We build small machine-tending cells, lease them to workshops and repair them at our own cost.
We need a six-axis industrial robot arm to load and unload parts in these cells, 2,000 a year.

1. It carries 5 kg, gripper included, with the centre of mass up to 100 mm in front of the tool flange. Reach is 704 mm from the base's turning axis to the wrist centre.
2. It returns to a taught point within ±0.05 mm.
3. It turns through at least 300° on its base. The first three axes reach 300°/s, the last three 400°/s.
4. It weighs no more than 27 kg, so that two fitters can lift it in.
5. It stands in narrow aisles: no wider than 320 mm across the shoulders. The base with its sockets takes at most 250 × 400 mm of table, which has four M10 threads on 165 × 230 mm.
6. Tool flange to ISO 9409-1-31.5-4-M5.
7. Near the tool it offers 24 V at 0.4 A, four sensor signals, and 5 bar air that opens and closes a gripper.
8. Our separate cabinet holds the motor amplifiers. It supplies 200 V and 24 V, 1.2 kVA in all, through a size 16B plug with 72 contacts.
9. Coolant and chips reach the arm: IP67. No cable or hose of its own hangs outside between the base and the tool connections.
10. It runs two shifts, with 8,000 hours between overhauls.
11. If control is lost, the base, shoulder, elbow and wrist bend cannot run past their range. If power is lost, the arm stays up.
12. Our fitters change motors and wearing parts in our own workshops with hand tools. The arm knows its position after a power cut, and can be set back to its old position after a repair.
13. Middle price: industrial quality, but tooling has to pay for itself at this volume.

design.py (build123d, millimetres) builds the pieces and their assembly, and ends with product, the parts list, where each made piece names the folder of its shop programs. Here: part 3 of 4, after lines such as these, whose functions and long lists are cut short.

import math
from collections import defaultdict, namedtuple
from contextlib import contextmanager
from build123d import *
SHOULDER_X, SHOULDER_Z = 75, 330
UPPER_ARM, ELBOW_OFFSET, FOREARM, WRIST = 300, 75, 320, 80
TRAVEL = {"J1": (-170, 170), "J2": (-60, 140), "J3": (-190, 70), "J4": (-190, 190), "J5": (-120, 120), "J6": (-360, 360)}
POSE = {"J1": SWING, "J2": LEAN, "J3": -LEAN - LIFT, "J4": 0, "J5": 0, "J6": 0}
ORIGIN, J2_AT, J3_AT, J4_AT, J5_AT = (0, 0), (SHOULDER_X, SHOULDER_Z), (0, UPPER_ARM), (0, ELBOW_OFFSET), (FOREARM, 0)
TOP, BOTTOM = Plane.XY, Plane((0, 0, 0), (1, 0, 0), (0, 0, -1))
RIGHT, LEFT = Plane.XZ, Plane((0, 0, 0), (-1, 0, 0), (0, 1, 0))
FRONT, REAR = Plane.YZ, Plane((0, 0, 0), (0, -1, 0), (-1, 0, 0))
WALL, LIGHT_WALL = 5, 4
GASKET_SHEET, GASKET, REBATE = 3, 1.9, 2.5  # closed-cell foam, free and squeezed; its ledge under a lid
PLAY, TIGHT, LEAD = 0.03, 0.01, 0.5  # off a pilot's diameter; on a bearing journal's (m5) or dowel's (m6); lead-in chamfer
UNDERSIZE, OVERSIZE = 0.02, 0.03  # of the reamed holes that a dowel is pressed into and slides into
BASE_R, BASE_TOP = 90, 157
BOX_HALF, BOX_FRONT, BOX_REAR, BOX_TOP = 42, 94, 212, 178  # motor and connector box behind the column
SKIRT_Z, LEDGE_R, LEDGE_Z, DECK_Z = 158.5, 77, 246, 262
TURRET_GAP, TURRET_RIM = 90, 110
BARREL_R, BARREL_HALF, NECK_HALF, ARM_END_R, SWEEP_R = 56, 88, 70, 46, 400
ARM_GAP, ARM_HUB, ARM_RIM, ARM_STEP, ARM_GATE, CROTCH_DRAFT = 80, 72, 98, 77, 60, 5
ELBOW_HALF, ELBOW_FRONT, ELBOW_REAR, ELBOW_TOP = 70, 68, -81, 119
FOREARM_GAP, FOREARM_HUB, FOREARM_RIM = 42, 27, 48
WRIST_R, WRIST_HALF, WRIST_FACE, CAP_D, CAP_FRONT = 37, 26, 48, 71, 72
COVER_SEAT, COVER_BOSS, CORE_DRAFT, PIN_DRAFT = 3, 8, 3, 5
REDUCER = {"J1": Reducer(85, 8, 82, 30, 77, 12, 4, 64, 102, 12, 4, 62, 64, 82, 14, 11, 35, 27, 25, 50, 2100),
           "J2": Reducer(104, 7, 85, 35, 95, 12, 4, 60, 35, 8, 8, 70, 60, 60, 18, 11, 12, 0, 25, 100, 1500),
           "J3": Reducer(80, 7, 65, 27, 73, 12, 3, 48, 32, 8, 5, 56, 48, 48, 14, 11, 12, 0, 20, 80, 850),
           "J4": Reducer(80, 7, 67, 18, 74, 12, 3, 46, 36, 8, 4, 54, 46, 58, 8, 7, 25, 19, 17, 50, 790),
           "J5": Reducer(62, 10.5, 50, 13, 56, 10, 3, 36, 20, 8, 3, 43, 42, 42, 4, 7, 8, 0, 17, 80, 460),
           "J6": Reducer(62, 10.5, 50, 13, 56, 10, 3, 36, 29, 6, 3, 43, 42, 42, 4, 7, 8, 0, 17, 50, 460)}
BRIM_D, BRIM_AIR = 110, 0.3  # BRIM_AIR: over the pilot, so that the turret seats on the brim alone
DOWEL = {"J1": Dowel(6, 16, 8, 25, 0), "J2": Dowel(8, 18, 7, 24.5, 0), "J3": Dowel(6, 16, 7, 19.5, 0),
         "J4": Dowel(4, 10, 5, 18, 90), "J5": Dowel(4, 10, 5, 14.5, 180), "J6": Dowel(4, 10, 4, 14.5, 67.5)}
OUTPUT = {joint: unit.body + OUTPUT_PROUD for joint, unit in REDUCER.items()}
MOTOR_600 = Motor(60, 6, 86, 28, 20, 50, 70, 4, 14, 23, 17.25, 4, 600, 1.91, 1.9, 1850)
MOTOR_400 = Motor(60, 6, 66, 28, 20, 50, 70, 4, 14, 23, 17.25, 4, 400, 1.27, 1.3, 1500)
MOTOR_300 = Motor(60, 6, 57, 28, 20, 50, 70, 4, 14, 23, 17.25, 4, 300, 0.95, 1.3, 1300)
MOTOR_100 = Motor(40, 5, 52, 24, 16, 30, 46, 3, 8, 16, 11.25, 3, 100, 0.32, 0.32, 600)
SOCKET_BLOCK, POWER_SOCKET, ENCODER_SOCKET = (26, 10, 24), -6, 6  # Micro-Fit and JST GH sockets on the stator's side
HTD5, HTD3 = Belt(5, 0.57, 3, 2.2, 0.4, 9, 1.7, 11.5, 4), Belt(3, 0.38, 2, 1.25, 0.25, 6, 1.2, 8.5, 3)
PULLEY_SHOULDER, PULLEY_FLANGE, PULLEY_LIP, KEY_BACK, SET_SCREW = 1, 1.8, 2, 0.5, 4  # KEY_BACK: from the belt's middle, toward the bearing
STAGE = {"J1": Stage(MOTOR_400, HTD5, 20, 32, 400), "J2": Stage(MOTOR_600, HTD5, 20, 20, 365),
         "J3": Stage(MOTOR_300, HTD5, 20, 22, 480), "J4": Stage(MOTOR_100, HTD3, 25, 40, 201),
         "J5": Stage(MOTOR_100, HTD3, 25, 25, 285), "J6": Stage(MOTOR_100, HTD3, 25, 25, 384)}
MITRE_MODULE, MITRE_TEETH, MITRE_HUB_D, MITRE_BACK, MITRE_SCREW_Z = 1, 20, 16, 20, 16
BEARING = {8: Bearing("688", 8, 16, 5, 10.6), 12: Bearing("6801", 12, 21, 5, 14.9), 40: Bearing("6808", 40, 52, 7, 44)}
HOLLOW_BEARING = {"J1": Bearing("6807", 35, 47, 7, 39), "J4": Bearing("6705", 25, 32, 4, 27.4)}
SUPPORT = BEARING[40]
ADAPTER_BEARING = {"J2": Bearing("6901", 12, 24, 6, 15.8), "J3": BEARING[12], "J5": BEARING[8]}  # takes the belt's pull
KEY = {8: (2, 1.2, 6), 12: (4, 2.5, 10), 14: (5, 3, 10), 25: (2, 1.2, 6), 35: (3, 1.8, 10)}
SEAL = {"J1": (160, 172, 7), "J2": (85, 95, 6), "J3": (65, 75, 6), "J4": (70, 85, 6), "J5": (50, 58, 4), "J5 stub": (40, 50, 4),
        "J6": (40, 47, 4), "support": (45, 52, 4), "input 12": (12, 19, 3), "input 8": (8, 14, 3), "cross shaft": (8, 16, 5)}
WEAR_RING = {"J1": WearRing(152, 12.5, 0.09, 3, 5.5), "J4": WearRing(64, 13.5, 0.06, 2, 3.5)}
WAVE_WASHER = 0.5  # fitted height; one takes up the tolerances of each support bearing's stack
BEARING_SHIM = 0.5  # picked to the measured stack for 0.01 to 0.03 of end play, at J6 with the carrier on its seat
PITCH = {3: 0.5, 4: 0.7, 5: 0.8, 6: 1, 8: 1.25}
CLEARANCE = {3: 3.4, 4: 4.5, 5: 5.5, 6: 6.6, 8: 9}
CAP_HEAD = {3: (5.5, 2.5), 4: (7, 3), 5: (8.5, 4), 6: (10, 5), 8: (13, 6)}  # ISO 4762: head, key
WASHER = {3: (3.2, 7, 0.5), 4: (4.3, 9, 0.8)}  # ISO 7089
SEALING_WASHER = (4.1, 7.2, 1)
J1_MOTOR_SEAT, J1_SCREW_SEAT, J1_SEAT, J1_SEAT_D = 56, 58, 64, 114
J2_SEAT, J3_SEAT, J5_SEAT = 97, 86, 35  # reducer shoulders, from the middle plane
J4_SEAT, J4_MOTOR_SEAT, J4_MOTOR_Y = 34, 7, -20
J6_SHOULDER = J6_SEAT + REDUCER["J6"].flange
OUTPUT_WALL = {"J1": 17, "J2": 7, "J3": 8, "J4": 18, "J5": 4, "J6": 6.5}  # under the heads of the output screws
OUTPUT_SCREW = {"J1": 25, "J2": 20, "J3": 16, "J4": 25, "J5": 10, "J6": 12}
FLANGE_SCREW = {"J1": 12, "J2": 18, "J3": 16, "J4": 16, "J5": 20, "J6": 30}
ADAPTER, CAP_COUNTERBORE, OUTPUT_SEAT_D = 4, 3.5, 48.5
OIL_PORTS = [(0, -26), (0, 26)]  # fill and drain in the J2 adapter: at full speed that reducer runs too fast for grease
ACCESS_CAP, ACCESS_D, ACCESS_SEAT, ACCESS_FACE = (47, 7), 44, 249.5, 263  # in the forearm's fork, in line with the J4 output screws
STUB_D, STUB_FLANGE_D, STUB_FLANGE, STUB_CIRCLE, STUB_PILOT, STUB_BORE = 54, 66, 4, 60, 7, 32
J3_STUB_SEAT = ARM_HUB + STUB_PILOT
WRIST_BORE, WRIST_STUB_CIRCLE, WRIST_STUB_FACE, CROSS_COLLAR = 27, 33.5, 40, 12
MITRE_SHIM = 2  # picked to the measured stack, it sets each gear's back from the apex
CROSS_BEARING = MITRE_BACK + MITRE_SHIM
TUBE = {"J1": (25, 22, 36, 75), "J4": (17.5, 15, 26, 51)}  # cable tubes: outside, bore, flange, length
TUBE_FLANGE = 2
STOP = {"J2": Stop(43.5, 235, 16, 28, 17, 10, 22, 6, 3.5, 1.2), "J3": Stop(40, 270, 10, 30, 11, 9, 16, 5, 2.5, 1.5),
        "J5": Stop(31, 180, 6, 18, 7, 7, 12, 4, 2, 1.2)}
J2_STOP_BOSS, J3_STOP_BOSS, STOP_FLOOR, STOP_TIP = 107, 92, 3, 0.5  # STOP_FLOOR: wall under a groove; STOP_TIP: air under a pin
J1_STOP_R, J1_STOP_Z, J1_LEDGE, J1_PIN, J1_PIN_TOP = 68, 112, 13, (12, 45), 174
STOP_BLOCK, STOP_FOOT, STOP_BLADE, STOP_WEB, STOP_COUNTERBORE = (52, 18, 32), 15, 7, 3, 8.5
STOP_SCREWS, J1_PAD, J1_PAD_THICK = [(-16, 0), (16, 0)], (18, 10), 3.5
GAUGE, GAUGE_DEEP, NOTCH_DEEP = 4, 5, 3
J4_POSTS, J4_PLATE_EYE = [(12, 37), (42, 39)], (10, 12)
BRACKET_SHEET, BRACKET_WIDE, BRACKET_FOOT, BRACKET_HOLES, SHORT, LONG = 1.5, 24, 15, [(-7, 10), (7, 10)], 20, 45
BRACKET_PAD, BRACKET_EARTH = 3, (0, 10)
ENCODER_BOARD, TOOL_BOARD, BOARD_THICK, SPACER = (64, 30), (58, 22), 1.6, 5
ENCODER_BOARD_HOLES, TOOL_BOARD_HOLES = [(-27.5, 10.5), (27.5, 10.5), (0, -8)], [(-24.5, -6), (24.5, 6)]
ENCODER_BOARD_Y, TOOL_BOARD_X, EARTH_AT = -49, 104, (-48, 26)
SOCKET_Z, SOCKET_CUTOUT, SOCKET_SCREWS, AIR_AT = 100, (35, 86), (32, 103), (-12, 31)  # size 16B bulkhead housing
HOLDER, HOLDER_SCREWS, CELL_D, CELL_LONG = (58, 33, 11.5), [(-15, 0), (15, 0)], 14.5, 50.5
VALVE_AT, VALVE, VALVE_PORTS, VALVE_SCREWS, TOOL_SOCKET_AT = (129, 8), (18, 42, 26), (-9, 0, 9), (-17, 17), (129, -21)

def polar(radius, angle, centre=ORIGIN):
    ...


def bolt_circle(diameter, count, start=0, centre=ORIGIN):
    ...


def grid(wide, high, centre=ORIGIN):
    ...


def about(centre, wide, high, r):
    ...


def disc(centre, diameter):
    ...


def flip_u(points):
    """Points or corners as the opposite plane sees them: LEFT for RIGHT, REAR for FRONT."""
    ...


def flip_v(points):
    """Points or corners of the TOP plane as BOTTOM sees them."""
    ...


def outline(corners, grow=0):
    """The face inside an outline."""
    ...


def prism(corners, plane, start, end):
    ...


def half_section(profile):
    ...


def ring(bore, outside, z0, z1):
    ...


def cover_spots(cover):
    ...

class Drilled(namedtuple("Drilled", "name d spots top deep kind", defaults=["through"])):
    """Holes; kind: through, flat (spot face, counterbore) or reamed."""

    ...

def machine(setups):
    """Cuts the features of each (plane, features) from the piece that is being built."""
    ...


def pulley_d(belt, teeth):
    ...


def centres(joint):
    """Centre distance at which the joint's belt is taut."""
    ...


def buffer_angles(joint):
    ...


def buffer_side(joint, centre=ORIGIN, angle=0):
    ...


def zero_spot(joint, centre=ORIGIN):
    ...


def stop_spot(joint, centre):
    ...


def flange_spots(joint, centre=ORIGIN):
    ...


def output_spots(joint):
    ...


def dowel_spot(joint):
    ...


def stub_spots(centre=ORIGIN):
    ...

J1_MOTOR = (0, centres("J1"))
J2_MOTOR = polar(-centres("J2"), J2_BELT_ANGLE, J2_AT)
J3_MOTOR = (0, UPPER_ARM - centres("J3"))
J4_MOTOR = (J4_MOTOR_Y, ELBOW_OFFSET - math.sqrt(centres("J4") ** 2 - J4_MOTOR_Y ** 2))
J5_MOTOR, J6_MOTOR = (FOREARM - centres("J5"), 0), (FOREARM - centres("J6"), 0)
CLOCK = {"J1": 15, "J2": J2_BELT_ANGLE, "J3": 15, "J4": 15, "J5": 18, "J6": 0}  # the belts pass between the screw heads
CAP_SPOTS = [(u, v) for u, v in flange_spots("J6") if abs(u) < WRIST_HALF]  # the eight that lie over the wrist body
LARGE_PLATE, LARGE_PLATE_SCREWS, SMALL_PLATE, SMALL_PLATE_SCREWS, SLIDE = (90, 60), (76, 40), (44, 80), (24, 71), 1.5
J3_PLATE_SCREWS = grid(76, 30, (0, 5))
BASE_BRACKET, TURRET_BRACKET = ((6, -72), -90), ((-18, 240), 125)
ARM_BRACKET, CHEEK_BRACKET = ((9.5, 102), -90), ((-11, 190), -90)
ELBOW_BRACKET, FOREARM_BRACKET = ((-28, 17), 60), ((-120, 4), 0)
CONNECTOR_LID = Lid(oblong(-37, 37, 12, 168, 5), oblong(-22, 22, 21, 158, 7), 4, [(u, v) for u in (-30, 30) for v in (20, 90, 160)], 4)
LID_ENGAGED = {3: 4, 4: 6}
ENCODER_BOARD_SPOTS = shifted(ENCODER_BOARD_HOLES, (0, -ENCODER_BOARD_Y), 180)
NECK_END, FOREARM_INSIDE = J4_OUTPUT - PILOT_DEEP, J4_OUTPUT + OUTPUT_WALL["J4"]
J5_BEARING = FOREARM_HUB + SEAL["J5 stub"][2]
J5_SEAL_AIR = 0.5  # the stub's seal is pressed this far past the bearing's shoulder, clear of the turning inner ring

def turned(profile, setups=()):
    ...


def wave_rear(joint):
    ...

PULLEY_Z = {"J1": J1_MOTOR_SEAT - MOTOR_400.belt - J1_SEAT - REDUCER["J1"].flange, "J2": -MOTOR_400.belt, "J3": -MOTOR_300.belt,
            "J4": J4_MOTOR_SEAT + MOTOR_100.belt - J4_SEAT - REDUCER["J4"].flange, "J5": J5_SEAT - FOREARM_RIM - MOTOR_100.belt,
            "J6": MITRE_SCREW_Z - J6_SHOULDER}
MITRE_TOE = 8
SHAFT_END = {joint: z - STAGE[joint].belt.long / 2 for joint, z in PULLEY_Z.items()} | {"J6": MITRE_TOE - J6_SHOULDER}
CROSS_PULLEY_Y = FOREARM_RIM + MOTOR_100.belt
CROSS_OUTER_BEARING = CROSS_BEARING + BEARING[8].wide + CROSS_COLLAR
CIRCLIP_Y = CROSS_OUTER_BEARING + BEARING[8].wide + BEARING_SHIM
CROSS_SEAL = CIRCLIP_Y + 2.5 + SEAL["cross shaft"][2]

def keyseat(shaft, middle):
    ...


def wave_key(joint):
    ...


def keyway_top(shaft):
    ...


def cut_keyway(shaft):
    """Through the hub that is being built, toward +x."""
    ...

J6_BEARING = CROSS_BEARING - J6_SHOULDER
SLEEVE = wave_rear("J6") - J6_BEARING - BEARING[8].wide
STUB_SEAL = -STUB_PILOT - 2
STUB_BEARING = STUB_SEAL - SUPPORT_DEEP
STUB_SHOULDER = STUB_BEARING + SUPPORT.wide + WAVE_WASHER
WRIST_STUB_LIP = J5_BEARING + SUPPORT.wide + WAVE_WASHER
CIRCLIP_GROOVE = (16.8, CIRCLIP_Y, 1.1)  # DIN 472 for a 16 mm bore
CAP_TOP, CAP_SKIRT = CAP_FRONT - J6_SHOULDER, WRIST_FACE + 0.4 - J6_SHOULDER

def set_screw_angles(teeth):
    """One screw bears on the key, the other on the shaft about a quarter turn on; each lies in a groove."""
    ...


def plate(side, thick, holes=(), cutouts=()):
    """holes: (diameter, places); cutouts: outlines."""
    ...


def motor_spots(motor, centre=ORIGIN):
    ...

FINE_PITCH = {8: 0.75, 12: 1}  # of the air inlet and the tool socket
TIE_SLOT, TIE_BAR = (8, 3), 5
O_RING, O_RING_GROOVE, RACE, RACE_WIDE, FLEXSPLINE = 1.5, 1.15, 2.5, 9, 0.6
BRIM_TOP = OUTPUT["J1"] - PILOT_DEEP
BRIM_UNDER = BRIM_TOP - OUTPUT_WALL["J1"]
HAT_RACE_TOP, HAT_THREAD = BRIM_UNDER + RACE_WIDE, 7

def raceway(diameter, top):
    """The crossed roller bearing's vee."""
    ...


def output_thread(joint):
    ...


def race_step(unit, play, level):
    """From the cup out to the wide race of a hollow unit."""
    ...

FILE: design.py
def flexspline(joint):
    """The thin cup with the inner bearing ring and output flange; in the hat unit, with the brim and the outer ring."""
    unit, face, pin = REDUCER[joint], OUTPUT[joint], DOWEL[joint]
    inside, mouth, pilot_top = unit.cup_d - 2 * FLEXSPLINE, wave_rear(joint) + 1, face - BRIM_AIR * (joint == "J1")
    if unit.bore:
        (tube, _, collar, _), bearing = TUBE[joint], HOLLOW_BEARING[joint]
        floor = unit.cup + bearing.wide
        middle = [(collar + 0.4, pilot_top), (collar + 0.4, face - TUBE_FLANGE), (tube + 0.1, face - TUBE_FLANGE, LEAD), (tube + 0.1, floor + 0.5),
                  (bearing.d - 3, floor + 0.5), (bearing.d - 3, floor)]
    else:
        bearing = BEARING[unit.shaft]
        floor = unit.cup + bearing.wide + BEARING_SHIM
        middle = [(0, face), (0, floor)]
    if joint == "J1":
        rim = [(unit.cup_d - PLAY, HAT_RACE_TOP + 0.5), (unit.race_d + PLAY, HAT_RACE_TOP + 0.5), *raceway(unit.race_d + PLAY, HAT_RACE_TOP)[::-1],
               (unit.race_d + PLAY, BRIM_UNDER), (BRIM_D, BRIM_UNDER, LEAD), (BRIM_D, BRIM_TOP, LEAD), (unit.out_d - PLAY, BRIM_TOP)]
        holes = Drilled("screw circle", CLEARANCE[unit.out_screw], output_spots(joint), BRIM_TOP, OUTPUT_WALL[joint])
    else:
        nose = [(unit.race_d - PLAY, unit.body), (unit.out_d - PLAY, unit.body)] if unit.race_d > unit.out_d else []
        rim = [*race_step(unit, -PLAY, unit.body - RACE_WIDE), *raceway(unit.race_d - PLAY, unit.body), *nose]
        holes = Drilled("output threads", unit.out_screw, output_spots(joint), face, output_thread(joint))
    profile = [(inside, unit.cup), (inside, mouth), (unit.cup_d - PLAY, mouth), *rim, (unit.out_d - PLAY, pilot_top, LEAD), *middle,
               (bearing.d, floor), (bearing.d, unit.cup)]
    fit, past = (OVERSIZE, 1) if unit.bore else (-UNDERSIZE, 0)
    return turned(profile, [(TOP, [holes, Drilled("dowel", pin.d + fit, dowel_spot(joint), face, pin.long - pin.proud + past)])])


def wave_generator(joint):
    unit, rear = REDUCER[joint], wave_rear(joint)
    cam, front = unit.cup_d - 2 * FLEXSPLINE - 0.2, rear + unit.wave
    if unit.bore:
        bearing, journal = HOLLOW_BEARING[joint], unit.shaft + TIGHT
        hub, tip = bearing.inner_d, unit.cup + bearing.wide
        profile = [(unit.bore, SHAFT_END[joint]), (journal, SHAFT_END[joint], LEAD), (journal, rear), (hub, rear), (hub, rear + 1),
                   (cam, rear + 1), (cam, front), (hub, front), (hub, unit.cup), (journal, unit.cup), (journal, tip, LEAD), (unit.bore, tip)]
        return turned(profile, [(FRONT, [keyseat(unit.shaft, PULLEY_Z[joint] + KEY_BACK)])])
    hub = BEARING[unit.shaft].inner_d
    with BuildPart() as piece:
        revolve(half_section([(unit.shaft, rear), (hub, rear), (hub, rear + 1), (cam, rear + 1), (cam, front, LEAD), (unit.shaft, front, 0.3)]), Axis.Z)
        cut_keyway(unit.shaft)
    return piece.part


def motor_stator(motor):
    wide, high, long = SOCKET_BLOCK
    with BuildPart() as piece:
        with BuildSketch():
            RectangleRounded(motor.frame, motor.frame, 4)
        extrude(amount=-motor.flange)
        with BuildSketch() as stack:
            Rectangle(motor.frame, motor.frame)
            chamfer(stack.vertices(), motor.frame / 8)
            with Locations(*motor_spots(motor)):
                Circle(motor.screw + 0.5, mode=Mode.SUBTRACT)
        extrude(amount=-motor.stator)
        revolve(half_section(ring(0, motor.pilot_d, 0, 2.5)), Axis.Z)
        with BuildSketch(Plane.XY.offset(-motor.stator)):
            with Locations((0, (motor.frame + high) / 2)):
                Rectangle(wide, high)
        extrude(amount=long)
        for x, size in ((POWER_SOCKET, (10.3, 7.3, 13)), (ENCODER_SOCKET, (9.2, 4.6, 7))):
            with Locations((x, (motor.frame + high) / 2, -motor.stator)):
                Box(*size, mode=Mode.SUBTRACT)
        revolve(half_section(ring(0, motor.shaft + 2 * PLAY, -motor.stator, 3)), Axis.Z, mode=Mode.SUBTRACT)
        revolve(half_section(ring(0, 0.55 * motor.frame + 1, 6 - motor.stator, -10)), Axis.Z, mode=Mode.SUBTRACT)
        machine([(TOP, [Drilled("flange holes", motor.screw + 0.5, motor_spots(motor), 0, motor.flange)])])
    return piece.part


def motor_rotor(motor):
    magnets, tail, rear = 0.55 * motor.frame, -motor.stator - motor.brake - 6, 6.05 - motor.stator
    profile = [(0, tail), (motor.shaft, tail), (motor.shaft, rear), (magnets, rear), (magnets, -10.05), (motor.shaft, -10.05),
               (motor.shaft, motor.shaft_long, LEAD), (0, motor.shaft_long)]
    return turned(profile, [(FRONT, [keyseat(motor.shaft, motor.belt - KEY_BACK)])])


def motor_brake(motor):
    return plate(about(ORIGIN, motor.frame - 1, motor.frame - 1, motor.frame / 4), motor.brake,
                 [(motor.shaft + 1, [ORIGIN]), (2 * motor.screw + 1, motor_spots(motor))])


def motor_encoder(motor):
    return turned([(0, 0), (motor.frame - 3, 0, 2), (motor.frame - 3, motor.encoder), (motor.shaft + 1, motor.encoder),
                   (motor.shaft + 1, motor.encoder - 7), (0, motor.encoder - 7)])


def belt_loop(joint):
    """The belt's back, without its teeth"""
    stage = STAGE[joint]
    path = [*disc(ORIGIN, pulley_d(stage.belt, stage.driven) + 0.04), *disc((centres(joint), 0), pulley_d(stage.belt, stage.driver) + 0.04)]
    with BuildPart() as piece:
        with BuildSketch():
            add(outline(path, stage.belt.back))
            add(outline(path), mode=Mode.SUBTRACT)
        extrude(amount=stage.belt.wide / 2, both=True)
    return piece.part


def make_mitre_gear():
    """Straight bevel gear with its apex at the origin."""
    heel = MITRE_MODULE * MITRE_TEETH / 2
    flank = [(39.8, 5.3), (42.5, 5.0), (45, 4.15), (47, 3.0), (49, 1.5)]  # cone angle, half the tooth's angle
    tooth = [(cone, -half) for cone, half in flank] + flank[::-1]
    with BuildPart() as piece:
        for z in (5, 12):
            with BuildSketch(Plane.XY.offset(z)):
                Polygon(*(polar(z * math.tan(math.radians(cone)), 360 * k / MITRE_TEETH + half)
                          for k in range(MITRE_TEETH) for cone, half in tooth), align=None)
        loft(ruled=True)
        revolve(half_section([(8, MITRE_TOE), (11.4, MITRE_TOE), (16.4, 5.5), (2 * heel + 4, heel - 2), (2 * heel - 3, heel + 1.5),
                              (8, heel + 1.5)]), Axis.Z, mode=Mode.INTERSECT)
        revolve(half_section(ring(8, MITRE_HUB_D, heel + 1.5, MITRE_BACK)), Axis.Z)
        cut_keyway(8)
        machine([(FRONT, [Drilled("set screw thread", 3, [(0, MITRE_SCREW_Z)], MITRE_HUB_D / 2, MITRE_HUB_D / 2)])])
    return piece.part


def inner_ring(bearing):
    return turned([(bearing.bore, 0, 0.3), (bearing.inner_d, 0), (bearing.inner_d, bearing.wide), (bearing.bore, bearing.wide, 0.3)])


def outer_ring(bearing):
    return turned([(bearing.inner_d + 0.1, 0), (bearing.d, 0, 0.3), (bearing.d, bearing.wide, 0.3), (bearing.inner_d + 0.1, bearing.wide)])


def washer_sizes(bearing):
    """A wave washer bears on a support bearing's inner ring, a shim on the outer ring of the others."""
    return (bearing.bore + 0.5, bearing.inner_d) if bearing is SUPPORT else (bearing.d - 3, bearing.d - 0.2)


def wave_washer(bearing):
    """Drawn flat at its fitted height"""
    return turned(ring(*washer_sizes(bearing), 0, WAVE_WASHER))


def bearing_shim(bearing):
    return turned(ring(*washer_sizes(bearing), 0, BEARING_SHIM))


def lip_seal(joint):
    """Drawn at its bore's size; as sold its rubber case is 0.2 to 0.4 larger"""
    shaft, bore, wide = SEAL[joint]
    lip = shaft - 0.3
    return turned([(lip, wide / 2 - 0.8), (shaft + 2, wide / 2 - 0.8), (shaft + 3.5, wide - 1.2), (bore - 2.4, wide - 1.2), (bore - 2.4, 0),
                   (bore, 0, 0.3), (bore, wide), (shaft + 1.5, wide), (lip, wide / 2)])


def o_ring(joint):
    with BuildPart() as piece:
        Torus((REDUCER[joint].pilot_d + 2 + O_RING) / 2, O_RING / 2)
    return piece.part


def parallel_key(shaft):
    wide, _, long = KEY[shaft]
    return plate([(0, (wide - long) / 2, wide / 2), (0, (long - wide) / 2, wide / 2)], wide)


def make_circlip():
    """A spiral ring, which has no lugs to foul the shaft."""
    with BuildPart() as piece:
        revolve(half_section(ring(13.6, CIRCLIP_GROOVE[0], 0, 1)), Axis.Z, 350)
    return piece.part


def hex_socketed(profile, key, top, deep):
    with BuildPart() as piece:
        revolve(half_section(profile), Axis.Z)
        with BuildSketch(Plane.XY.offset(top)):
            RegularPolygon(key / 2, 6, major_radius=False)
        extrude(amount=-deep, mode=Mode.SUBTRACT)
    return piece.part


def cap_screw(d, long):
    head, key = CAP_HEAD[d]
    return hex_socketed([(0, -long), (d, -long, 0.12 * d), (d, 0), (head, 0), (head, d, 0.1 * d), (0, d)], key, d, 0.55 * d)


def button_screw(d, long):
    high = 0.55 * d
    dome = [(1.9 * d, 0), (1.9 * d, 0.15 * high), (1.7 * d, 0.45 * high), (1.3 * d, 0.8 * high), (0.85 * d, high), (0, high)]
    return hex_socketed([(0, -long), (d, -long, 0.12 * d), (d, 0), *dome], CAP_HEAD[d][1] - 0.5, high, 0.35 * d)


def set_screw(d, long):
    return hex_socketed([(0, -long), (d, -long, 0.12 * d), (d, 0), (0, 0)], d / 2, 0, 1.5)


def dowel(d, long):
    return turned([(0, 0), (d + TIGHT, 0, LEAD), (d + TIGHT, long, LEAD), (0, long)])


def buffer(joint):
    return plate(buffer_side(joint), STOP[joint].thick)


def make_access_cap():
    d, wide = ACCESS_CAP
    return turned([(0, wide - 1.5), (d - 3, wide - 1.5), (d - 3, 0), (d, 0, LEAD), (d, wide, LEAD), (0, wide)])


def make_socket_housing():
    with BuildPart() as piece:
        add(plate(about(ORIGIN, 43, 113, 5), 4, [(CLEARANCE[4], grid(*SOCKET_SCREWS))]))
        add(prism(about(ORIGIN, 43, 93, 4), TOP, 0, 28))
        add(prism(about(ORIGIN, *SOCKET_CUTOUT, 2), TOP, 0, 8), mode=Mode.SUBTRACT)
        add(prism(about(ORIGIN, 34, 84, 2), TOP, 8, 28), mode=Mode.SUBTRACT)
    return piece.part


def make_socket_insert():
    with BuildPart() as piece:
        add(prism(about(ORIGIN, 34, 84, 2), TOP, -6, 24))
        add(prism(about((0, 8), 26, 56, 4), TOP, -26, -6))  # wire guide
        with BuildSketch(Plane.XY.offset(24)):
            with GridLocations(5, 6, 6, 12):
                Circle(1.2)
        extrude(amount=-8, mode=Mode.SUBTRACT)
    return piece.part


def make_air_inlet():
    return turned([(2.5, -10), (6.5, -10), (6.5, -4), (8, -4), (8, 0), (12, 0), (12, 9, 1), (9, 9), (9, 13), (4, 13), (4, 3), (2.5, 3)])


# The air outlets and the tool socket are angled toward the wrist, so that hoses and plug lie inside the circle that the forearm sweeps.
OUTLET_HIGH, OUTLET_LONG, TOOL_SOCKET_HIGH, TOOL_SOCKET_LONG = 9, 15, 11, 22


def make_air_outlet():
    with BuildPart() as piece:
        revolve(half_section([(0, -4), (5, -4), (5, 0), (7.6, 0), (7.6, OUTLET_HIGH + 4.5, LEAD), (0, OUTLET_HIGH + 4.5)]), Axis.Z)
        add(prism(disc((0, OUTLET_HIGH), 7.2), FRONT, 0, OUTLET_LONG))
        machine([(BOTTOM, [Drilled("bore", 2.5, [ORIGIN], 4, OUTLET_HIGH + 5.5)]),
                 (FRONT, [Drilled("hose", 4, [(0, OUTLET_HIGH)], OUTLET_LONG, 10), Drilled("bore", 2.2, [(0, OUTLET_HIGH)], OUTLET_LONG, OUTLET_LONG)])])
    return piece.part


def make_silencer():
    return turned([(2.5, -4), (5, -4), (5, 0), (7.6, 0), (7.6, 3), (6.5, 3), (5, 9), (0, 9), (0, 7), (2.5, 7)])


def make_tool_socket():
    with BuildPart() as piece:
        top, nose = TOOL_SOCKET_HIGH + 8, (0, TOOL_SOCKET_HIGH)
        revolve(half_section([(0, -9), (10, -9), (10, -4), (12, -4), (12, 0), (16, 0), (16, top, 1), (0, top)]), Axis.Z)
        add(prism(disc(nose, 13.5), FRONT, 0, TOOL_SOCKET_LONG))
        machine([(FRONT, [Drilled("contacts", 1, [nose, *bolt_circle(5.5, 7, 0, nose)], TOOL_SOCKET_LONG, 6)])])
    return piece.part


VALVE_INLET = (0, VALVE_PORTS[0], VALVE[2] + 5)


def make_valve_block():
    """Supply on top; underneath, outlet A, the common exhaust and outlet B. Drawn switched to A."""
    with BuildPart() as piece:
        Box(*VALVE, align=(Align.CENTER, Align.CENTER, Align.MIN))
        add(prism(disc(VALVE_INLET[:2], 8), TOP, 0, VALVE_INLET[2]))
        machine([(BOTTOM, [Drilled("ports", 3, [(0, v) for v in VALVE_PORTS], 0, 6),
                           Drilled("screws", CLEARANCE[3], [(0, v) for v in VALVE_SCREWS], 0, VALVE[2])]),
                 (TOP, [Drilled("supply gallery", 2, [VALVE_INLET[:2]], VALVE_INLET[2], VALVE_INLET[2])])])
    return piece.part


CELLS = [(-7.6, 8.6), (7.6, 8.6)]

def make_battery_holder():
    with BuildPart() as piece:
        Box(*HOLDER, align=(Align.CENTER, Align.CENTER, Align.MIN))
        for cell in CELLS:
            add(prism(disc(cell, CELL_D + 0.3), FRONT, -CELL_LONG / 2, CELL_LONG / 2), mode=Mode.SUBTRACT)
        machine([(TOP, [Drilled("screw wells", 6.2, HOLDER_SCREWS, HOLDER[2], HOLDER[2] - 1.5), Drilled("screws", 3.4, HOLDER_SCREWS, 2, 2)])])
    return piece.part


def make_lithium_cell():
    return turned([(0, 0), (CELL_D, 0, 0.4), (CELL_D, CELL_LONG - 1.2, 0.4), (5, CELL_LONG - 1.2), (5, CELL_LONG), (0, CELL_LONG)])


# ---------------------------------------------------------------- list of pieces
YELLOW, ALUMINIUM, BLACK_STEEL, ZINC, RUBBER = "#f3e66b paint", "aluminium", "blackened steel", "zinc steel", "black rubber"
MADE = {
    ("aluminium A356", YELLOW): ["Base", "Turret", "Upper arm", "Elbow housing", "Forearm", "Wrist body"],  # solution treated and aged to T6
    ("aluminium A380", YELLOW): ["Right turret cover", "Left turret cover", "Arm cover", "Forearm cover", "Elbow cover"],
    ("foam", "white rubber"): ["Turret gasket", "Arm gasket", "Forearm gasket", "Elbow gasket", "Bottom gasket", "Connector gasket",
                               "Battery gasket", "Tool plate gasket"],  # soft closed-cell neoprene
    ("aluminium 6061-T6", ALUMINIUM): ["J2 adapter", "J3 adapter", "J5 adapter", "J6 bearing carrier", "Motor pulley 5M",
                                       "Input pulley 5M", "J1 pulley 5M", "J3 pulley 5M", "Wrist pulley 3M", "J4 pulley 3M",
                                       "Motor plate", "J3 motor plate", "Wrist motor plate"],
    ("aluminium 6061-T6", "#2c2c2e paint"): ["Wrist cap"],
    ("steel C45", "steel"): ["J2 input shaft", "J3 input shaft", "J5 input shaft", "J6 input shaft", "Cross shaft", "Bearing sleeve"],
    ("steel C45", BLACK_STEEL): ["Support stub", "Wrist stub", "Tool flange", "J1 stop block"],
    ("stainless steel 420", "steel"): ["J1 wear ring", "J4 wear ring"],
    ("acetal (POM)", "white plastic"): ["J1 cable tube", "J4 cable tube"],
    ("aluminium 6061-T6", YELLOW): ["Battery lid", "Tool plate", "Bottom plate", "Connector plate"],
    ("steel DC01", ZINC): ["J4 motor plate", "Short cable bracket", "Long cable bracket"],
    ("FR4", "green"): ["Encoder supply board", "Tool board"]}
PIECES = {name: {"folder": name.lower().replace(" ", "_"), "material": material, "finish": finish}
          for (material, finish), names in MADE.items() for name in names}


def bought(name, sold_as, finish=None, **more):
    PIECES[name] = {"bought": sold_as, **({"finish": finish} if finish else {}), **more}
    return name


def threads(d, spots, start, end, male=False):
    return [{"male": male, "d": d, "pitch": (PITCH | FINE_PITCH if male else PITCH)[d], "from": [*at, start], "to": [*at, end]} for at in spots]


for joint, unit in REDUCER.items():
    sold_as = f"{'hollow ' * bool(unit.bore)}strain wave reducer size {unit.size}, {unit.ratio}:1, with crossed roller bearing"
    sold_as += ", oil filled" * (joint == "J2")
    if unit.bore:
        sold_as += f" and two {HOLLOW_BEARING[joint].name}-2RS input bearings"
        for part in ("inner", "outer"):
            bought(f"Bearing {HOLLOW_BEARING[joint].name} {part} ring", sold_as, "steel")
    if joint == "J1":
        bought("J1 reducer housing", sold_as, "steel", grams=0.35 * unit.grams,
               threads=threads(unit.screw, bolt_circle(unit.circle, unit.count), -unit.flange, HAT_THREAD - unit.flange))
        bought("J1 flexspline", sold_as, BLACK_STEEL, grams=0.48 * unit.grams)
    else:
        bought(f"{joint} reducer housing", sold_as, "steel", grams=0.52 * unit.grams)
        bought(f"{joint} flexspline", sold_as, BLACK_STEEL, grams=0.31 * unit.grams,
               threads=threads(unit.out_screw, output_spots(joint), OUTPUT[joint], OUTPUT[joint] - output_thread(joint)))
    bought(f"{joint} wave generator", sold_as, "steel", grams=0.17 * unit.grams)
    bought(f"{joint} belt", "toothed belt HTD {}-{}M-{}, glass cord".format(STAGE[joint].length, STAGE[joint].belt.pitch, STAGE[joint].belt.wide),
           RUBBER, material="rubber CR")
for seal in SEAL.values():
    bought("Lip seal {}x{}".format(*seal), "radial shaft seal {}x{}x{} NBR".format(*seal), RUBBER, material="rubber NBR")
for motor in (MOTOR_600, MOTOR_400, MOTOR_300, MOTOR_100):
    name = f"Servo {motor.watts} W"
    sold_as = (f"AC servo motor {motor.watts} W 200 V, {motor.torque} N m, 6000 rpm, with 24 V brake {motor.holds} N m "
               "and 17-bit absolute encoder")
    bought(f"{name} stator", sold_as, "black paint", grams=0.5 * motor.grams)
    bought(f"{name} rotor", sold_as, "steel", grams=0.2 * motor.grams)
    bought(f"{name} brake", sold_as, "dark grey paint", grams=0.25 * motor.grams)
    bought(f"{name} encoder", sold_as, "red plastic", grams=0.05 * motor.grams)
for bearing in (*BEARING.values(), ADAPTER_BEARING["J2"]):
    sold_as = f"ball bearing {bearing.name}-2RS{' C3' * (bearing is not SUPPORT)} {bearing.bore}x{bearing.d}x{bearing.wide}"
    for part in ("inner", "outer"):
        bought(f"Bearing {bearing.name} {part} ring", sold_as, "steel")
    size = "{}x{}".format(*washer_sizes(bearing))
    if bearing is SUPPORT:
        bought(f"Wave washer {bearing.name}", f"wave spring washer {size}, free height 1.5", "steel", material="spring steel")
    elif bearing in BEARING.values():
        bought(f"Bearing shim {bearing.name}", f"ground shim ring {size}x{BEARING_SHIM}, in steps of 0.02", "steel")
bought("Mitre gear", "bevel gear module 1, 20 teeth, 1:1, hardened steel, with keyway", BLACK_STEEL, material="case-hardening steel 16MnCr5",
       threads=[{"male": False, "d": 3, "pitch": 0.5, "from": [MITRE_HUB_D / 2, 0, MITRE_SCREW_Z], "to": [3.5, 0, MITRE_SCREW_Z]}])
bought("Mitre shim", f"ground shim ring 8x10.4x{MITRE_SHIM}, in steps of 0.02", "steel")
for wide, _, long in KEY.values():
    bought(f"Key {wide}x{wide}x{long}", f"parallel key DIN 6885 A {wide}x{wide}x{long}", "steel")
bought("Circlip", "spiral retaining ring for a 16 mm bore, without lugs", BLACK_STEEL, material="spring steel", flexible=True)
bought("J1 buffer", "urethane buffer pad {}x{}x{}, 90 Shore A".format(*J1_PAD, J1_PAD_THICK), RUBBER, material="TPU")
for joint, stop in STOP.items():
    bought(f"{joint} buffer", f"urethane buffer pad {stop.pad}x{stop.wide}x{stop.thick}, 90 Shore A", RUBBER, material="TPU")
bought("Gauge hole plug", f"rubber sealing plug for a {GAUGE} mm hole", RUBBER, material="rubber NBR")
bought("Access cap", "rubber-coated sealing end cap {}x{}".format(*ACCESS_CAP), RUBBER, material="rubber NBR")
bought("Sealing washer", "bonded sealing washer {}x{}x{}".format(*SEALING_WASHER), ZINC)
bought("Board spacer", "nylon spacer 3.2x6x5", "white plastic", material="PA6")
bought("Socket housing", "heavy-duty bulkhead connector size 16B, 72 contacts 10 A 250 V", "grey paint", grams=150)
bought("Socket insert", PIECES["Socket housing"]["bought"], "light grey plastic", grams=90)
bought("Air inlet", "push-in bulkhead union, 4 to 3 mm hose, M8x0.75", "nickel", grams=10, threads=threads(8, [ORIGIN], 0, -4, True))
bought("Air outlet", "push-in swivel elbow, 4 mm hose, M5", "nickel", grams=4, threads=threads(5, [ORIGIN], 0, -4, True))
bought("Tool socket", "M12 panel socket, angled, swivelling, 8 pins, 2 A 30 V", "nickel", grams=24, threads=threads(12, [ORIGIN], 0, -4, True))
bought("Silencer", "sintered exhaust silencer, M5", "brass", grams=3, threads=threads(5, [ORIGIN], 0, -4, True))
bought("Valve block", "5/2 double solenoid valve 24 V 0.5 W, base mounted, with its interface seal", ALUMINIUM, grams=55)
bought("Battery holder", "battery holder for 2 AA cells in series, with leads", "black plastic", material="PP", grams=10)
bought("Lithium cell", "CELL AA", "blue plastic")  # FR6, 1.8 V at this load, not rechargeable

BASE_FRAME = TURRET_FRAME = Location()
ARM_FRAME = Pos(SHOULDER_X, 0, SHOULDER_Z) * Rot(0, POSE["J2"], 0)
ELBOW_FRAME = ARM_FRAME * Pos(0, 0, UPPER_ARM) * Rot(0, POSE["J3"], 0)
FOREARM_FRAME = ELBOW_FRAME * Pos(0, 0, ELBOW_OFFSET)
WRIST_FRAME = FOREARM_FRAME * Pos(FOREARM, 0, 0)
FRAME = {"base": BASE_FRAME, "turret": TURRET_FRAME, "upper arm": ARM_FRAME, "elbow": ELBOW_FRAME, "forearm": FOREARM_FRAME,
         "wrist": WRIST_FRAME, "flange": WRIST_FRAME}
LINKS = {joint: pair for joint, pair in zip(TRAVEL, zip(FRAME, list(FRAME)[1:]))}
OVER = Rot(180, 0, 0)


def on(link, plane, level, centre=ORIGIN, angle=0):
    """A place on one of a link's planes, with z pointing out."""
    return FRAME[link] * plane.location * Pos(*centre, level) * Rot(0, 0, angle)


def point(place, x=0, y=0, z=0):
    return [round(v, 3) for v in (place * Pos(x, y, z)).position]


def way(place, x=0, y=0, z=1):
    return [round(v, 6) for v in (place * Pos(x, y, z)).position - place.position]


def up(z):
    return Pos(0, 0, z)


REDUCER_AT = {"J1": on("base", TOP, J1_SEAT + REDUCER["J1"].flange), "J2": on("turret", RIGHT, J2_SEAT, J2_AT) * OVER,
              "J3": on("upper arm", RIGHT, J3_SEAT, J3_AT) * OVER, "J4": on("elbow", FRONT, J4_SEAT + REDUCER["J4"].flange, J4_AT),
              "J5": on("forearm", RIGHT, J5_SEAT, J5_AT) * OVER, "J6": on("wrist", FRONT, J6_SHOULDER)}
MOTOR_AT = {"J1": on("base", BOTTOM, -J1_MOTOR_SEAT, *flip_v([J1_MOTOR]), 180), "J2": on("turret", RIGHT, J2_SEAT, J2_MOTOR, 90),
            "J3": on("upper arm", RIGHT, J3_SEAT, J3_MOTOR), "J4": on("elbow", FRONT, J4_MOTOR_SEAT, J4_MOTOR, 180),
            "J5": on("forearm", RIGHT, FOREARM_RIM, J5_MOTOR), "J6": on("forearm", LEFT, FOREARM_RIM, *flip_u([J6_MOTOR]))}

# ---------------------------------------------------------------- fitting: each copy's place, body and step
PLACES, BODIES, JOINS, ORDER = defaultdict(list), defaultdict(list), [], []
benches = [ORDER]


def copies(name, body, *places):
    """Places copies of a piece on a body, and gives their names."""
    names = [f"{name}-{len(PLACES[name]) + k + 1}" for k in range(len(places))]
    PLACES[name].extend(places)
    BODIES[body].extend(names)
    return names


def put(names, *moves, join=None):
    """One step; moves lead from the place outward; join: (the copy that takes it, how)."""
    step = {"put": names}
    if len(moves) == 1:
        step |= {"from": list(Vector(moves[0]).normalized()), "travel": round(Vector(moves[0]).length)}
    elif moves:
        step["path"] = list(moves)
    benches[-1].append(step)
    if join:
        JOINS.extend([name, *join] for name in names)
    return names[0]


@contextmanager
def bench(name, *moves):
    """A group that is built aside and then brought in."""
    benches.append([])
    yield
    steps = benches.pop()
    benches[-1].append({"group": name, "steps": steps})
    put([f"@{name}"], *moves)


SCREW = {"Cap": ("ISO4762", "thread lock", BLACK_STEEL), "Button": ("ISO7380", "thread lock", ZINC), "Cover": ("ISO4762", "nylon patch", ZINC)}


def screws(body, place, spots, d, long, kind="Cap", travel=40):
    standard, lock, finish = SCREW[kind]
    name = bought(f"{kind} screw M{d}x{long}, {lock}", f"{standard} M{d}x{long}", finish)
    return put(copies(name, body, *(place * Pos(*at) for at in spots)), way(place, z=travel))


def washers_and_screws(body, place, spots, d, long, travel=40):
    put(copies(bought(f"Washer M{d}", f"ISO7089 M{d}"), body, *(place * Pos(*at) for at in spots)), way(place, z=travel))
    return screws(body, place * up(WASHER[d][2]), spots, d, long, travel=travel)


def sealed_screws(body, place, spots, long):
    put(copies("Sealing washer", body, *(place * Pos(*at) for at in spots)), way(place, z=30))
    screws(body, place * up(SEALING_WASHER[2]), spots, 4, long)


def fit_key(body, middle, shaft):
    """Tight in the shaft's keyseat (P9), so that it stays there while the hub goes on."""
    wide, deep, long = KEY[shaft]
    seat = middle * FRONT.location * up(shaft / 2 - deep)
    put(copies(f"Key {wide}x{wide}x{long}", body, seat), way(seat, z=20), join=(BODIES[body][0], "press"))


def fit_set_screws(body, place, d, shaft, angles=(0,)):
    """The first bears on the key."""
    for angle in angles:
        radial = place * Rot(0, 0, angle) * Rot(0, 90, 0) * up((shaft / 2 if angle else keyway_top(shaft) - 0.2) + SET_SCREW)
        put(copies(bought(f"Set screw M{d}x{SET_SCREW}, thread lock", f"ISO4026 M{d}x{SET_SCREW}"), body, radial), way(radial, z=40))


def fit_pulley(name, body, middle, belt, teeth, shaft, outward):
    """middle: the belt's plane; the flange lies toward its -z."""
    fit_key(body, middle * up(-KEY_BACK * outward), shaft)
    copy = put(copies(name, body, middle * up(-belt.long / 2)), way(middle, z=30 * outward))
    fit_set_screws(body, middle, belt.screw, shaft, set_screw_angles(teeth))
    return copy


def fit_mitre_gear(body, apex):
    """The teeth push the gear onto its shim, and the shaft's far bearing onto the bearing shim."""
    put(copies("Mitre shim", body, apex * up(MITRE_BACK)), way(apex, z=-30))
    fit_key(body, apex * up(MITRE_SCREW_Z + KEY_BACK), 8)
    put(copies("Mitre gear", body, apex), way(apex, z=-30))
    fit_set_screws(body, apex * up(MITRE_SCREW_Z), 3, 8)


def bearing_rings(bearing, place, shaft, housing):
    """shaft, housing: (body, copy) that take the two rings."""
    rings = [copies(f"Bearing {bearing.name} {part} ring", seat[0], place)[0] for part, seat in (("inner", shaft), ("outer", housing))]
    JOINS.extend([copy, seat[1], "press"] for copy, seat in zip(rings, (shaft, housing)))
    return rings


def fit_bearing(bearing, place, shaft, housing, travel):
    put(bearing_rings(bearing, place, shaft, housing), way(place, z=travel))


def fit_seal(size, body, face, housing, travel=40):
    put(copies("Lip seal {}x{}".format(*SEAL[size]), body, face * up(-SEAL[size][2])), way(face, z=travel), join=(housing, "press"))


def fit_wear_ring(joint, place, housing):
    """Shrunk on warm, with sealant in the seat."""
    put(copies(f"{joint} wear ring", LINKS[joint][1], place), way(place, z=-70), join=(housing, "press"))


def fit_buffers(joint, housing, face):
    stop, link = STOP[joint], LINKS[joint][1]
    places = [on(link, LEFT, face - stop.thick, polar(stop.radius, angle), angle) for angle in buffer_angles(joint)]
    put(copies(f"{joint} buffer", link, *places), way(places[0], z=30), join=(housing, "glue"))


def hard_pin(use, d, long):
    return bought(f"{use} pin {d}x{long}", f"hardened dowel pin ISO 8734 {d}m6x{long}", "steel", material="bearing steel 100Cr6")


def fit_stop_pin_and_plug(joint, housing, centre, face, floor):
    stop, link = STOP[joint], LINKS[joint][0]
    place = on(link, LEFT, face - stop.deep + STOP_TIP, *stop_spot(joint, centre))
    put(copies(hard_pin("Stop", stop.pin, stop.long), link, place), way(place, z=50), join=(housing, "press"))
    put(copies("Gauge hole plug", link, on(link, LEFT, floor - GAUGE_DEEP + 1, *zero_spot(joint, centre))), way(place, z=50), join=(housing, "press"))


def fit_dowel(joint, output, link=None):
    """Pressed into the reducer's output, or to a depth stop into the link that is named."""
    pin = DOWEL[joint]
    place = output * Pos(*dowel_spot(joint)[0], OUTPUT[joint] + pin.proud - pin.long)
    put(copies(hard_pin("Dowel", pin.d, pin.long), LINKS[joint][1], place), way(place, z=-30 if link else 30),
        join=(link or f"{joint} flexspline-1", "press"))


DRIVE, DRIVER, DRIVEN, BONDS = {}, {}, {}, {}


def fit_motor(joint, plate_name, plate_at, spots, screw, long, travel):
    """The servo gets its plate and pulley on the bench; then the belt goes on and the plate is drawn back and screwed down."""
    stage, place, link = STAGE[joint], MOTOR_AT[joint], "forearm" if joint == "J6" else LINKS[joint][0]
    motor, name = stage.motor, f"Servo {stage.motor.watts} W"
    driver = (place * up(motor.belt)).position
    driven = (on(link, LEFT, CROSS_PULLEY_Y, (-FOREARM, 0)) if joint == "J6" else REDUCER_AT[joint] * up(PULLEY_Z[joint])).position
    # The endless belt is slipped over the slack pulleys before the plate's screws are tightened
    belt = {"put": copies(f"{joint} belt", link, Plane(driven, driver - driven, way(place)).location), "in_place": "wound"}
    if joint == "J4":  # it hangs on the reducer's pulley while the elbow is still empty, and the motor's pulley is pushed into it
        ORDER.append(belt)
    with bench(f"{joint} motor", way(place, z=travel)):
        DRIVE[joint] = copies(f"{name} stator", link, place) + copies(f"{name} rotor", f"{joint} rotor", place)
        put(DRIVE[joint] + copies(f"{name} brake", link, place * up(-motor.stator - motor.brake))
            + copies(f"{name} encoder", link, place * up(-motor.stator - motor.brake - motor.encoder)))
        put(copies(plate_name, link, plate_at), way(place, z=40))
        screws(link, place * OVER * up(motor.flange), motor_spots(motor), motor.screw, motor.flange + motor.plate, travel=150)
        DRIVER[joint] = fit_pulley("Motor pulley 5M" if stage.belt is HTD5 else "Wrist pulley 3M", f"{joint} rotor",
                                   place * up(motor.belt), stage.belt, stage.driver, motor.shaft, 1)
    washers_and_screws(link, plate_at * (up(motor.plate) if travel > 0 else OVER), spots if travel > 0 else flip_v(spots), screw, long, abs(travel))
    if joint != "J4":
        ORDER.append(belt)


def fit_hollow_reducer(joint, pulley_name, travel):
    """The unit comes with its two input bearings in it, and gets its pulley and cable tube on the bench."""
    unit, place, (fixed, moving) = REDUCER[joint], REDUCER_AT[joint], LINKS[joint]
    stage, bearing, body = STAGE[joint], HOLLOW_BEARING[joint], f"{joint} input"
    with bench(f"{joint} reducer", way(place, z=travel)):
        parts = (copies(f"{joint} reducer housing", fixed, place * Rot(0, 0, CLOCK[joint])) + copies(f"{joint} flexspline", moving, place)
                 + copies(f"{joint} wave generator", body, place))
        for level, seat in ((wave_rear(joint) - bearing.wide, (fixed, parts[0])), (unit.cup, (moving, parts[1]))):
            parts += bearing_rings(bearing, place * up(level), (body, parts[2]), seat)
        put(parts)
        DRIVEN[joint] = fit_pulley(pulley_name, body, place * up(PULLEY_Z[joint]) * (OVER if joint == "J4" else Location()),
                                   stage.belt, stage.driven, unit.shaft, 1 if joint == "J4" else -1)
        put(copies(f"{joint} cable tube", moving, place * up(OUTPUT[joint])), way(place, z=TUBE[joint][3] + 10))


def fit_flange_screws(joint, seat, travel):
    screws(LINKS[joint][0], seat, flange_spots(joint), REDUCER[joint].screw, FLANGE_SCREW[joint], travel=travel)


def fit_output_screws(joint, place, travel):
    screws(LINKS[joint][1], place * up(OUTPUT[joint] + OUTPUT_WALL[joint]), output_spots(joint), REDUCER[joint].out_screw,
           OUTPUT_SCREW[joint], travel=travel)


def fit_o_ring_and_shim(joint):
    unit, place = REDUCER[joint], REDUCER_AT[joint]
    name = bought(f"O ring {unit.pilot_d + 2}", f"ORING {unit.pilot_d + 2}x{O_RING}", RUBBER, material="rubber NBR")
    put(copies(name, LINKS[joint][0], place * up(O_RING_GROOVE / 2 - unit.flange)), way(place, z=-40))
    bearing = BEARING[unit.shaft]
    put(copies(f"Bearing shim {bearing.name}", LINKS[joint][1], place * up(unit.cup + bearing.wide)), way(place, z=-60))


def build_input_shaft(joint):
    """Shaft, key, wave generator, and the bearing that runs in the reducer's output."""
    unit, place, body = REDUCER[joint], REDUCER_AT[joint], f"{joint} input"
    shaft = put(copies(f"{joint} input shaft", body, place))
    fit_key(body, place * up(wave_key(joint)), unit.shaft)
    put(copies(f"{joint} wave generator", body, place), way(place, z=-60))
    fit_bearing(BEARING[unit.shaft], place * up(unit.cup), (body, shaft), (LINKS[joint][1], f"{joint} flexspline-1"), 20)
    return body, shaft


def fit_cheek_reducer(joint, pulley_name, reach):
    """The reducer goes in through the right cheek, its output screws through the left one."""
    unit, place, (fixed, moving) = REDUCER[joint], REDUCER_AT[joint], LINKS[joint]
    clocked, output, bearing = place * Rot(0, 0, -CLOCK[joint]), place * Rot(0, 0, POSE[joint]), ADAPTER_BEARING[joint]
    outer = clocked * OVER * up(unit.flange + ADAPTER)
    with bench(f"{joint} reducer", way(place, z=-70)):
        put(copies(f"{joint} reducer housing", fixed, clocked) + copies(f"{joint} flexspline", moving, output))
        fit_dowel(joint, output)
    fit_output_screws(joint, output, travel=reach)
    fit_o_ring_and_shim(joint)
    with bench(f"{joint} input", way(place, z=-70)):
        body, shaft = build_input_shaft(joint)
        fit_bearing(bearing, place * up(wave_rear(joint) - bearing.wide), (body, shaft), (fixed, f"{joint} adapter-1"), -40)
        put(copies(f"{joint} adapter", fixed, clocked), way(place, z=-40))
        fit_seal(f"input {unit.shaft}", fixed, outer, f"{joint} adapter-1")
        DRIVEN[joint] = fit_pulley(pulley_name, body, place * up(PULLEY_Z[joint]), STAGE[joint].belt, STAGE[joint].driven, unit.shaft, -1)
    screws(fixed, outer, bolt_circle(unit.circle, unit.count), unit.screw, FLANGE_SCREW[joint])
    if joint == "J2":
        sealed_screws(fixed, outer, OIL_PORTS, 8)


def fit_support(joint, seat, housing):
    fixed, moving = LINKS[joint]
    stub = copies("Support stub", fixed, seat)
    fit_bearing(SUPPORT, seat * up(STUB_BEARING), (fixed, stub[0]), (moving, housing), 50)
    fit_seal("support", moving, seat * up(STUB_SEAL), housing)
    put(copies(f"Wave washer {SUPPORT.name}", fixed, seat * up(STUB_SHOULDER - WAVE_WASHER)), way(seat, z=50))
    put(stub, way(seat, z=50))
    screws(fixed, seat * up(STUB_FLANGE), stub_spots(), 3, 10)


def fit_bracket(link, plane, level, bracket, high, hanging=False, earth=True, travel=70):
    """Gives the bracket's name, and the middle of its tie bar with y pointing away from the bundle."""
    seat = on(link, plane, level, *bracket)
    place = seat * up(BRACKET_SHEET) * Rot(0, 180, 0) if hanging else seat
    name = put(copies(f"{'Long' if high == LONG else 'Short'} cable bracket", link, place), way(seat, z=travel))
    screws(link, seat * up(BRACKET_SHEET), BRACKET_HOLES, 3, 6, travel=travel)
    if earth:
        lug = seat * Pos(*BRACKET_EARTH, BRACKET_SHEET)
        BONDS[f"{link} earth"] = {"on": washers_and_screws(link, lug, [ORIGIN], 3, 6, travel), "by": "ring M3", "at": point(lug, z=WASHER[3][2]),
                                  "out": way(lug, 0, -1 if hanging else 1, 0), "row": way(lug)}
    return name, place * up(high - TIE_BAR / 2)


def fit_gasket(name, link, face, turned_over=False):
    place = face * up(GASKET / 2) * Rot(0, 180 * turned_over, 0) * up(-GASKET_SHEET / 2)
    put(copies(name, link, place), way(face, z=30))


@contextmanager
def fit_lid(name, gasket, lid, link, face, travel=60):
    """What the lid carries is fitted to it on the bench; gives its inner face."""
    fit_gasket(gasket, link, face * up(-GASKET))
    with bench(name.lower(), way(face, z=travel)):
        put(copies(name, link, face))
        yield face
    screws(link, face * up(lid.thick), lid.spots, lid.screw, lid.thick + LID_ENGAGED[lid.screw], kind="Button")


def fit_plain_lid(name, gasket, lid, link, face):
    fit_gasket(gasket, link, face * up(-GASKET))
    put(copies(name, link, face), way(face, z=30))
    screws(link, face * up(lid.thick), lid.spots, lid.screw, lid.thick + LID_ENGAGED[lid.screw], kind="Button")


def fit_cover(name, gasket, cover, link, face, mirrored=False):
    fit_gasket(gasket, link, face, mirrored)
    put(copies(name, link, face * up(GASKET)), way(face, z=30))
    spots = flip_u(cover_spots(cover)) if mirrored else cover_spots(cover)
    screws(link, face * up(GASKET + COVER_SEAT), spots, cover.screw, 12 if cover.screw == 4 else 10, kind="Cover")


# The clamped faces of reducers, stubs and cap get flange sealant, and thread lock seals the threads that go through
# Seal lips, reducers and mitre gears are greased. The sockets and air fittings come with their own seals

# Base and J1: the reducer is screwed under the turret on the bench, lowered with it, and screwed to the base from below
put(copies("Base", "base", BASE_FRAME))
block = on("base", TOP, J1_STOP_Z, (0, J1_STOP_R))
with bench("J1 stop", way(block, z=70)):
    put(copies("J1 stop block", "base", block))
    for side in (FRONT, REAR):
        web = block * side.location * Pos(0, STOP_BLOCK[2] - J1_PAD[1] / 2, STOP_WEB / 2)
        put(copies("J1 buffer", "base", web), way(web, z=30), join=("J1 stop block-1", "glue"))
screws("base", block * up(STOP_FOOT - STOP_COUNTERBORE), STOP_SCREWS, 8, 20, travel=70)
fit_seal("J1", "base", on("base", TOP, BASE_TOP), "Base-1")
with bench("turret", [0, 0, 160]):
    put(copies("Turret", "turret", TURRET_FRAME))
    fit_wear_ring("J1", on("turret", TOP, SKIRT_Z - WEAR_RING["J1"].long), "Turret-1")
    put(copies(hard_pin("Stop", *J1_PIN), "turret", Pos(J1_STOP_R, 0, J1_PIN_TOP - J1_PIN[1])), [0, 0, -80], join=("Turret-1", "press"))
    fit_dowel("J1", REDUCER_AT["J1"], "Turret-1")
    fit_hollow_reducer("J1", "J1 pulley 5M", -40)
    screws("turret", REDUCER_AT["J1"] * up(BRIM_UNDER) * OVER, output_spots("J1"), REDUCER["J1"].out_screw, OUTPUT_SCREW["J1"], travel=90)
fit_flange_screws("J1", on("base", BOTTOM, -J1_SCREW_SEAT), 80)
fit_motor("J1", "Motor plate", MOTOR_AT["J1"] * Rot(0, 0, 90), grid(*LARGE_PLATE_SCREWS), 4, 12, 180)
BASE_TIE = fit_bracket("base", BOTTOM, -J1_MOTOR_SEAT, BASE_BRACKET, LONG, earth=False)
deck = on("base", BOTTOM, -J1_MOTOR_SEAT)
ENCODER_BOARD_AT = on("base", BOTTOM, SPACER - J1_MOTOR_SEAT, (0, -ENCODER_BOARD_Y), 180)
put(copies("Board spacer", "base", *(deck * Pos(*at) for at in ENCODER_BOARD_SPOTS)), way(deck, z=70))
put(copies("Encoder supply board", "base", ENCODER_BOARD_AT), way(deck, z=70))
screws("base", ENCODER_BOARD_AT * up(BOARD_THICK), ENCODER_BOARD_HOLES, 3, 12, travel=70)
EARTH_SCREW = washers_and_screws("base", deck, flip_v([EARTH_AT]), 4, 8, 70)

# J2
with bench("upper arm", way(ARM_FRAME, z=140)):
    put(copies("Upper arm", "upper arm", ARM_FRAME))
    fit_seal("J2", "upper arm", on("upper arm", RIGHT, BARREL_HALF), "Upper arm-1")
    fit_buffers("J2", "Upper arm-1", BARREL_HALF)
fit_cheek_reducer("J2", "Input pulley 5M", 190)
fit_support("J2", on("turret", LEFT, J2_SEAT, *flip_u([J2_AT])), "Upper arm-1")
fit_stop_pin_and_plug("J2", "Turret-1", J2_AT, BARREL_HALF, TURRET_GAP + WALL)
fit_motor("J2", "Motor plate", on("turret", RIGHT, J2_SEAT, J2_MOTOR), grid(*LARGE_PLATE_SCREWS), 4, 12, 160)
TURRET_TIE = fit_bracket("turret", LEFT, J2_SEAT + BRACKET_PAD, TURRET_BRACKET, SHORT)

# J3 and J4
with bench("elbow", way(ARM_FRAME, z=140)):
    put(copies("Elbow housing", "elbow", ELBOW_FRAME))
    fit_seal("J3", "elbow", on("elbow", RIGHT, ELBOW_HALF), "Elbow housing-1")
    fit_buffers("J3", "Elbow housing-1", ELBOW_HALF)
fit_cheek_reducer("J3", "J3 pulley 5M", 170)
fit_support("J3", on("upper arm", LEFT, J3_STUB_SEAT, J3_AT), "Elbow housing-1")
fit_stop_pin_and_plug("J3", "Upper arm-1", J3_AT, ELBOW_HALF, ARM_GAP + LIGHT_WALL)
fit_motor("J3", "J3 motor plate", MOTOR_AT["J3"], J3_PLATE_SCREWS, 4, 12, 130)
ARM_TIE = fit_bracket("upper arm", LEFT, J3_SEAT + BRACKET_PAD, ARM_BRACKET, LONG, hanging=True)
CHEEK_TIE = fit_bracket("upper arm", LEFT, J3_SEAT + BRACKET_PAD, CHEEK_BRACKET, SHORT, earth=False)
fit_hollow_reducer("J4", "J4 pulley 3M", 70)
fit_flange_screws("J4", REDUCER_AT["J4"], 70)
fit_seal("J4", "elbow", on("elbow", FRONT, ELBOW_FRONT, J4_AT), "Elbow housing-1")
fit_motor("J4", "J4 motor plate", on("elbow", FRONT, J4_MOTOR_SEAT), J4_POSTS, 4, 12, -120)
ELBOW_TIE = fit_bracket("elbow", REAR, -J4_MOTOR_SEAT, ELBOW_BRACKET, SHORT, travel=100)

# Forearm and J5
with bench("forearm", way(REDUCER_AT["J4"], z=40)):
    put(copies("Forearm", "forearm", FOREARM_FRAME))
    fit_wear_ring("J4", on("forearm", FRONT, NECK_END), "Forearm-1")
    fit_dowel("J4", REDUCER_AT["J4"], "Forearm-1")
fit_output_screws("J4", REDUCER_AT["J4"], travel=FOREARM)
put(copies("Access cap", "forearm", on("forearm", FRONT, ACCESS_SEAT)), way(REDUCER_AT["J4"], z=120), join=("Forearm-1", "press"))
with bench("wrist", way(REDUCER_AT["J6"], z=100)):
    put(copies("Wrist body", "wrist", WRIST_FRAME))
    fit_seal("J5", "wrist", on("wrist", RIGHT, WRIST_HALF), "Wrist body-1")
    fit_buffers("J5", "Wrist body-1", WRIST_HALF)
fit_cheek_reducer("J5", "Wrist pulley 3M", 80)
fit_seal("J5 stub", "forearm", on("wrist", LEFT, J5_BEARING - J5_SEAL_AIR), "Forearm-1")
fit_stop_pin_and_plug("J5", "Forearm-1", J5_AT, WRIST_HALF, J5_BEARING + SUPPORT.wide)

# J6: belt, cross shaft on the J5 axis, mitre gears, reducer
CROSS_AT = on("wrist", LEFT, 0, ORIGIN, 180 / MITRE_TEETH)
with bench("wrist stub", way(CROSS_AT, z=70)):
    stub = "wrist", put(copies("Wrist stub", "wrist", on("wrist", LEFT, 0)))
    cross = "J6 cross shaft", "Cross shaft-1"
    put(copies(f"Wave washer {SUPPORT.name}", "wrist", CROSS_AT * up(WRIST_STUB_LIP - WAVE_WASHER)), way(CROSS_AT, z=-30))
    fit_bearing(SUPPORT, CROSS_AT * up(J5_BEARING), stub, ("forearm", "Forearm-1"), -30)
    with bench("cross shaft", way(CROSS_AT, z=60)):
        put(copies("Cross shaft", cross[0], CROSS_AT))
        fit_bearing(BEARING[8], CROSS_AT * up(CROSS_BEARING), cross, stub, -30)
        fit_bearing(BEARING[8], CROSS_AT * up(CROSS_OUTER_BEARING), cross, stub, 30)
    put(copies(f"Bearing shim {BEARING[8].name}", "wrist", CROSS_AT * up(CIRCLIP_Y - BEARING_SHIM)), way(CROSS_AT, z=30))
    put(copies("Circlip", "wrist", CROSS_AT * up(CIRCLIP_Y)), way(CROSS_AT, z=30))
    fit_seal("cross shaft", "wrist", CROSS_AT * up(CROSS_SEAL), stub[1])
    fit_mitre_gear(cross[0], CROSS_AT)
screws("wrist", on("wrist", LEFT, WRIST_STUB_FACE), bolt_circle(WRIST_STUB_CIRCLE, 4, 45), 3, 20)
DRIVEN["J6"] = fit_pulley("Wrist pulley 3M", cross[0], CROSS_AT * up(CROSS_PULLEY_Y) * OVER, HTD3, STAGE["J6"].driven, 8, -1)
nose = REDUCER_AT["J6"]
with bench("J6 reducer", way(nose, z=70)):  # it stands on its output face to take its input, and goes into the wrist as one cartridge
    put(copies("J6 flexspline", "flange", nose) + copies("J6 reducer housing", "wrist", nose * Rot(0, 0, CLOCK["J6"])))
    fit_dowel("J6", nose)
    fit_o_ring_and_shim("J6")
    with bench("J6 input", way(nose, z=-70)):
        shaft = build_input_shaft("J6")
        put(copies("Bearing sleeve", shaft[0], nose * up(wave_rear("J6") - SLEEVE)), way(nose, z=-60))
        fit_bearing(BEARING[8], nose * up(J6_BEARING), shaft, ("wrist", "J6 bearing carrier-1"), -40)
        put(copies("J6 bearing carrier", "wrist", nose), way(nose, z=-60))
        fit_mitre_gear(shaft[0], nose * up(-J6_SHOULDER))
put(copies("Wrist cap", "wrist", nose), way(nose, z=40))
screws("wrist", nose * up(CAP_TOP - CAP_COUNTERBORE), CAP_SPOTS, 3, FLANGE_SCREW["J6"])
fit_seal("J6", "wrist", nose * up(CAP_TOP), "Wrist cap-1")
put(copies("Tool flange", "flange", nose * up(OUTPUT["J6"])), way(nose, z=30))
fit_output_screws("J6", nose, travel=30)
for joint in ("J5", "J6"):
    fit_motor(joint, "Wrist motor plate", MOTOR_AT[joint], grid(*SMALL_PLATE_SCREWS), 3, 10, 110)
FOREARM_TIE = fit_bracket("forearm", LEFT, FOREARM_RIM, FOREARM_BRACKET, LONG, hanging=True)

# Connections and valve
with fit_lid("Connector plate", "Connector gasket", CONNECTOR_LID, "base", on("base", LEFT, BOX_REAR)) as inner:
    SOCKET_AT, INLET_AT = (inner * Pos(*at, CONNECTOR_LID.thick) for at in ((0, SOCKET_Z), AIR_AT))
    put(copies("Socket housing", "base", SOCKET_AT) + copies("Socket insert", "base", SOCKET_AT), way(inner, z=50))
    screws("base", SOCKET_AT * up(4), grid(*SOCKET_SCREWS), 4, 8)
    put(copies("Air inlet", "base", INLET_AT), way(inner, z=30))
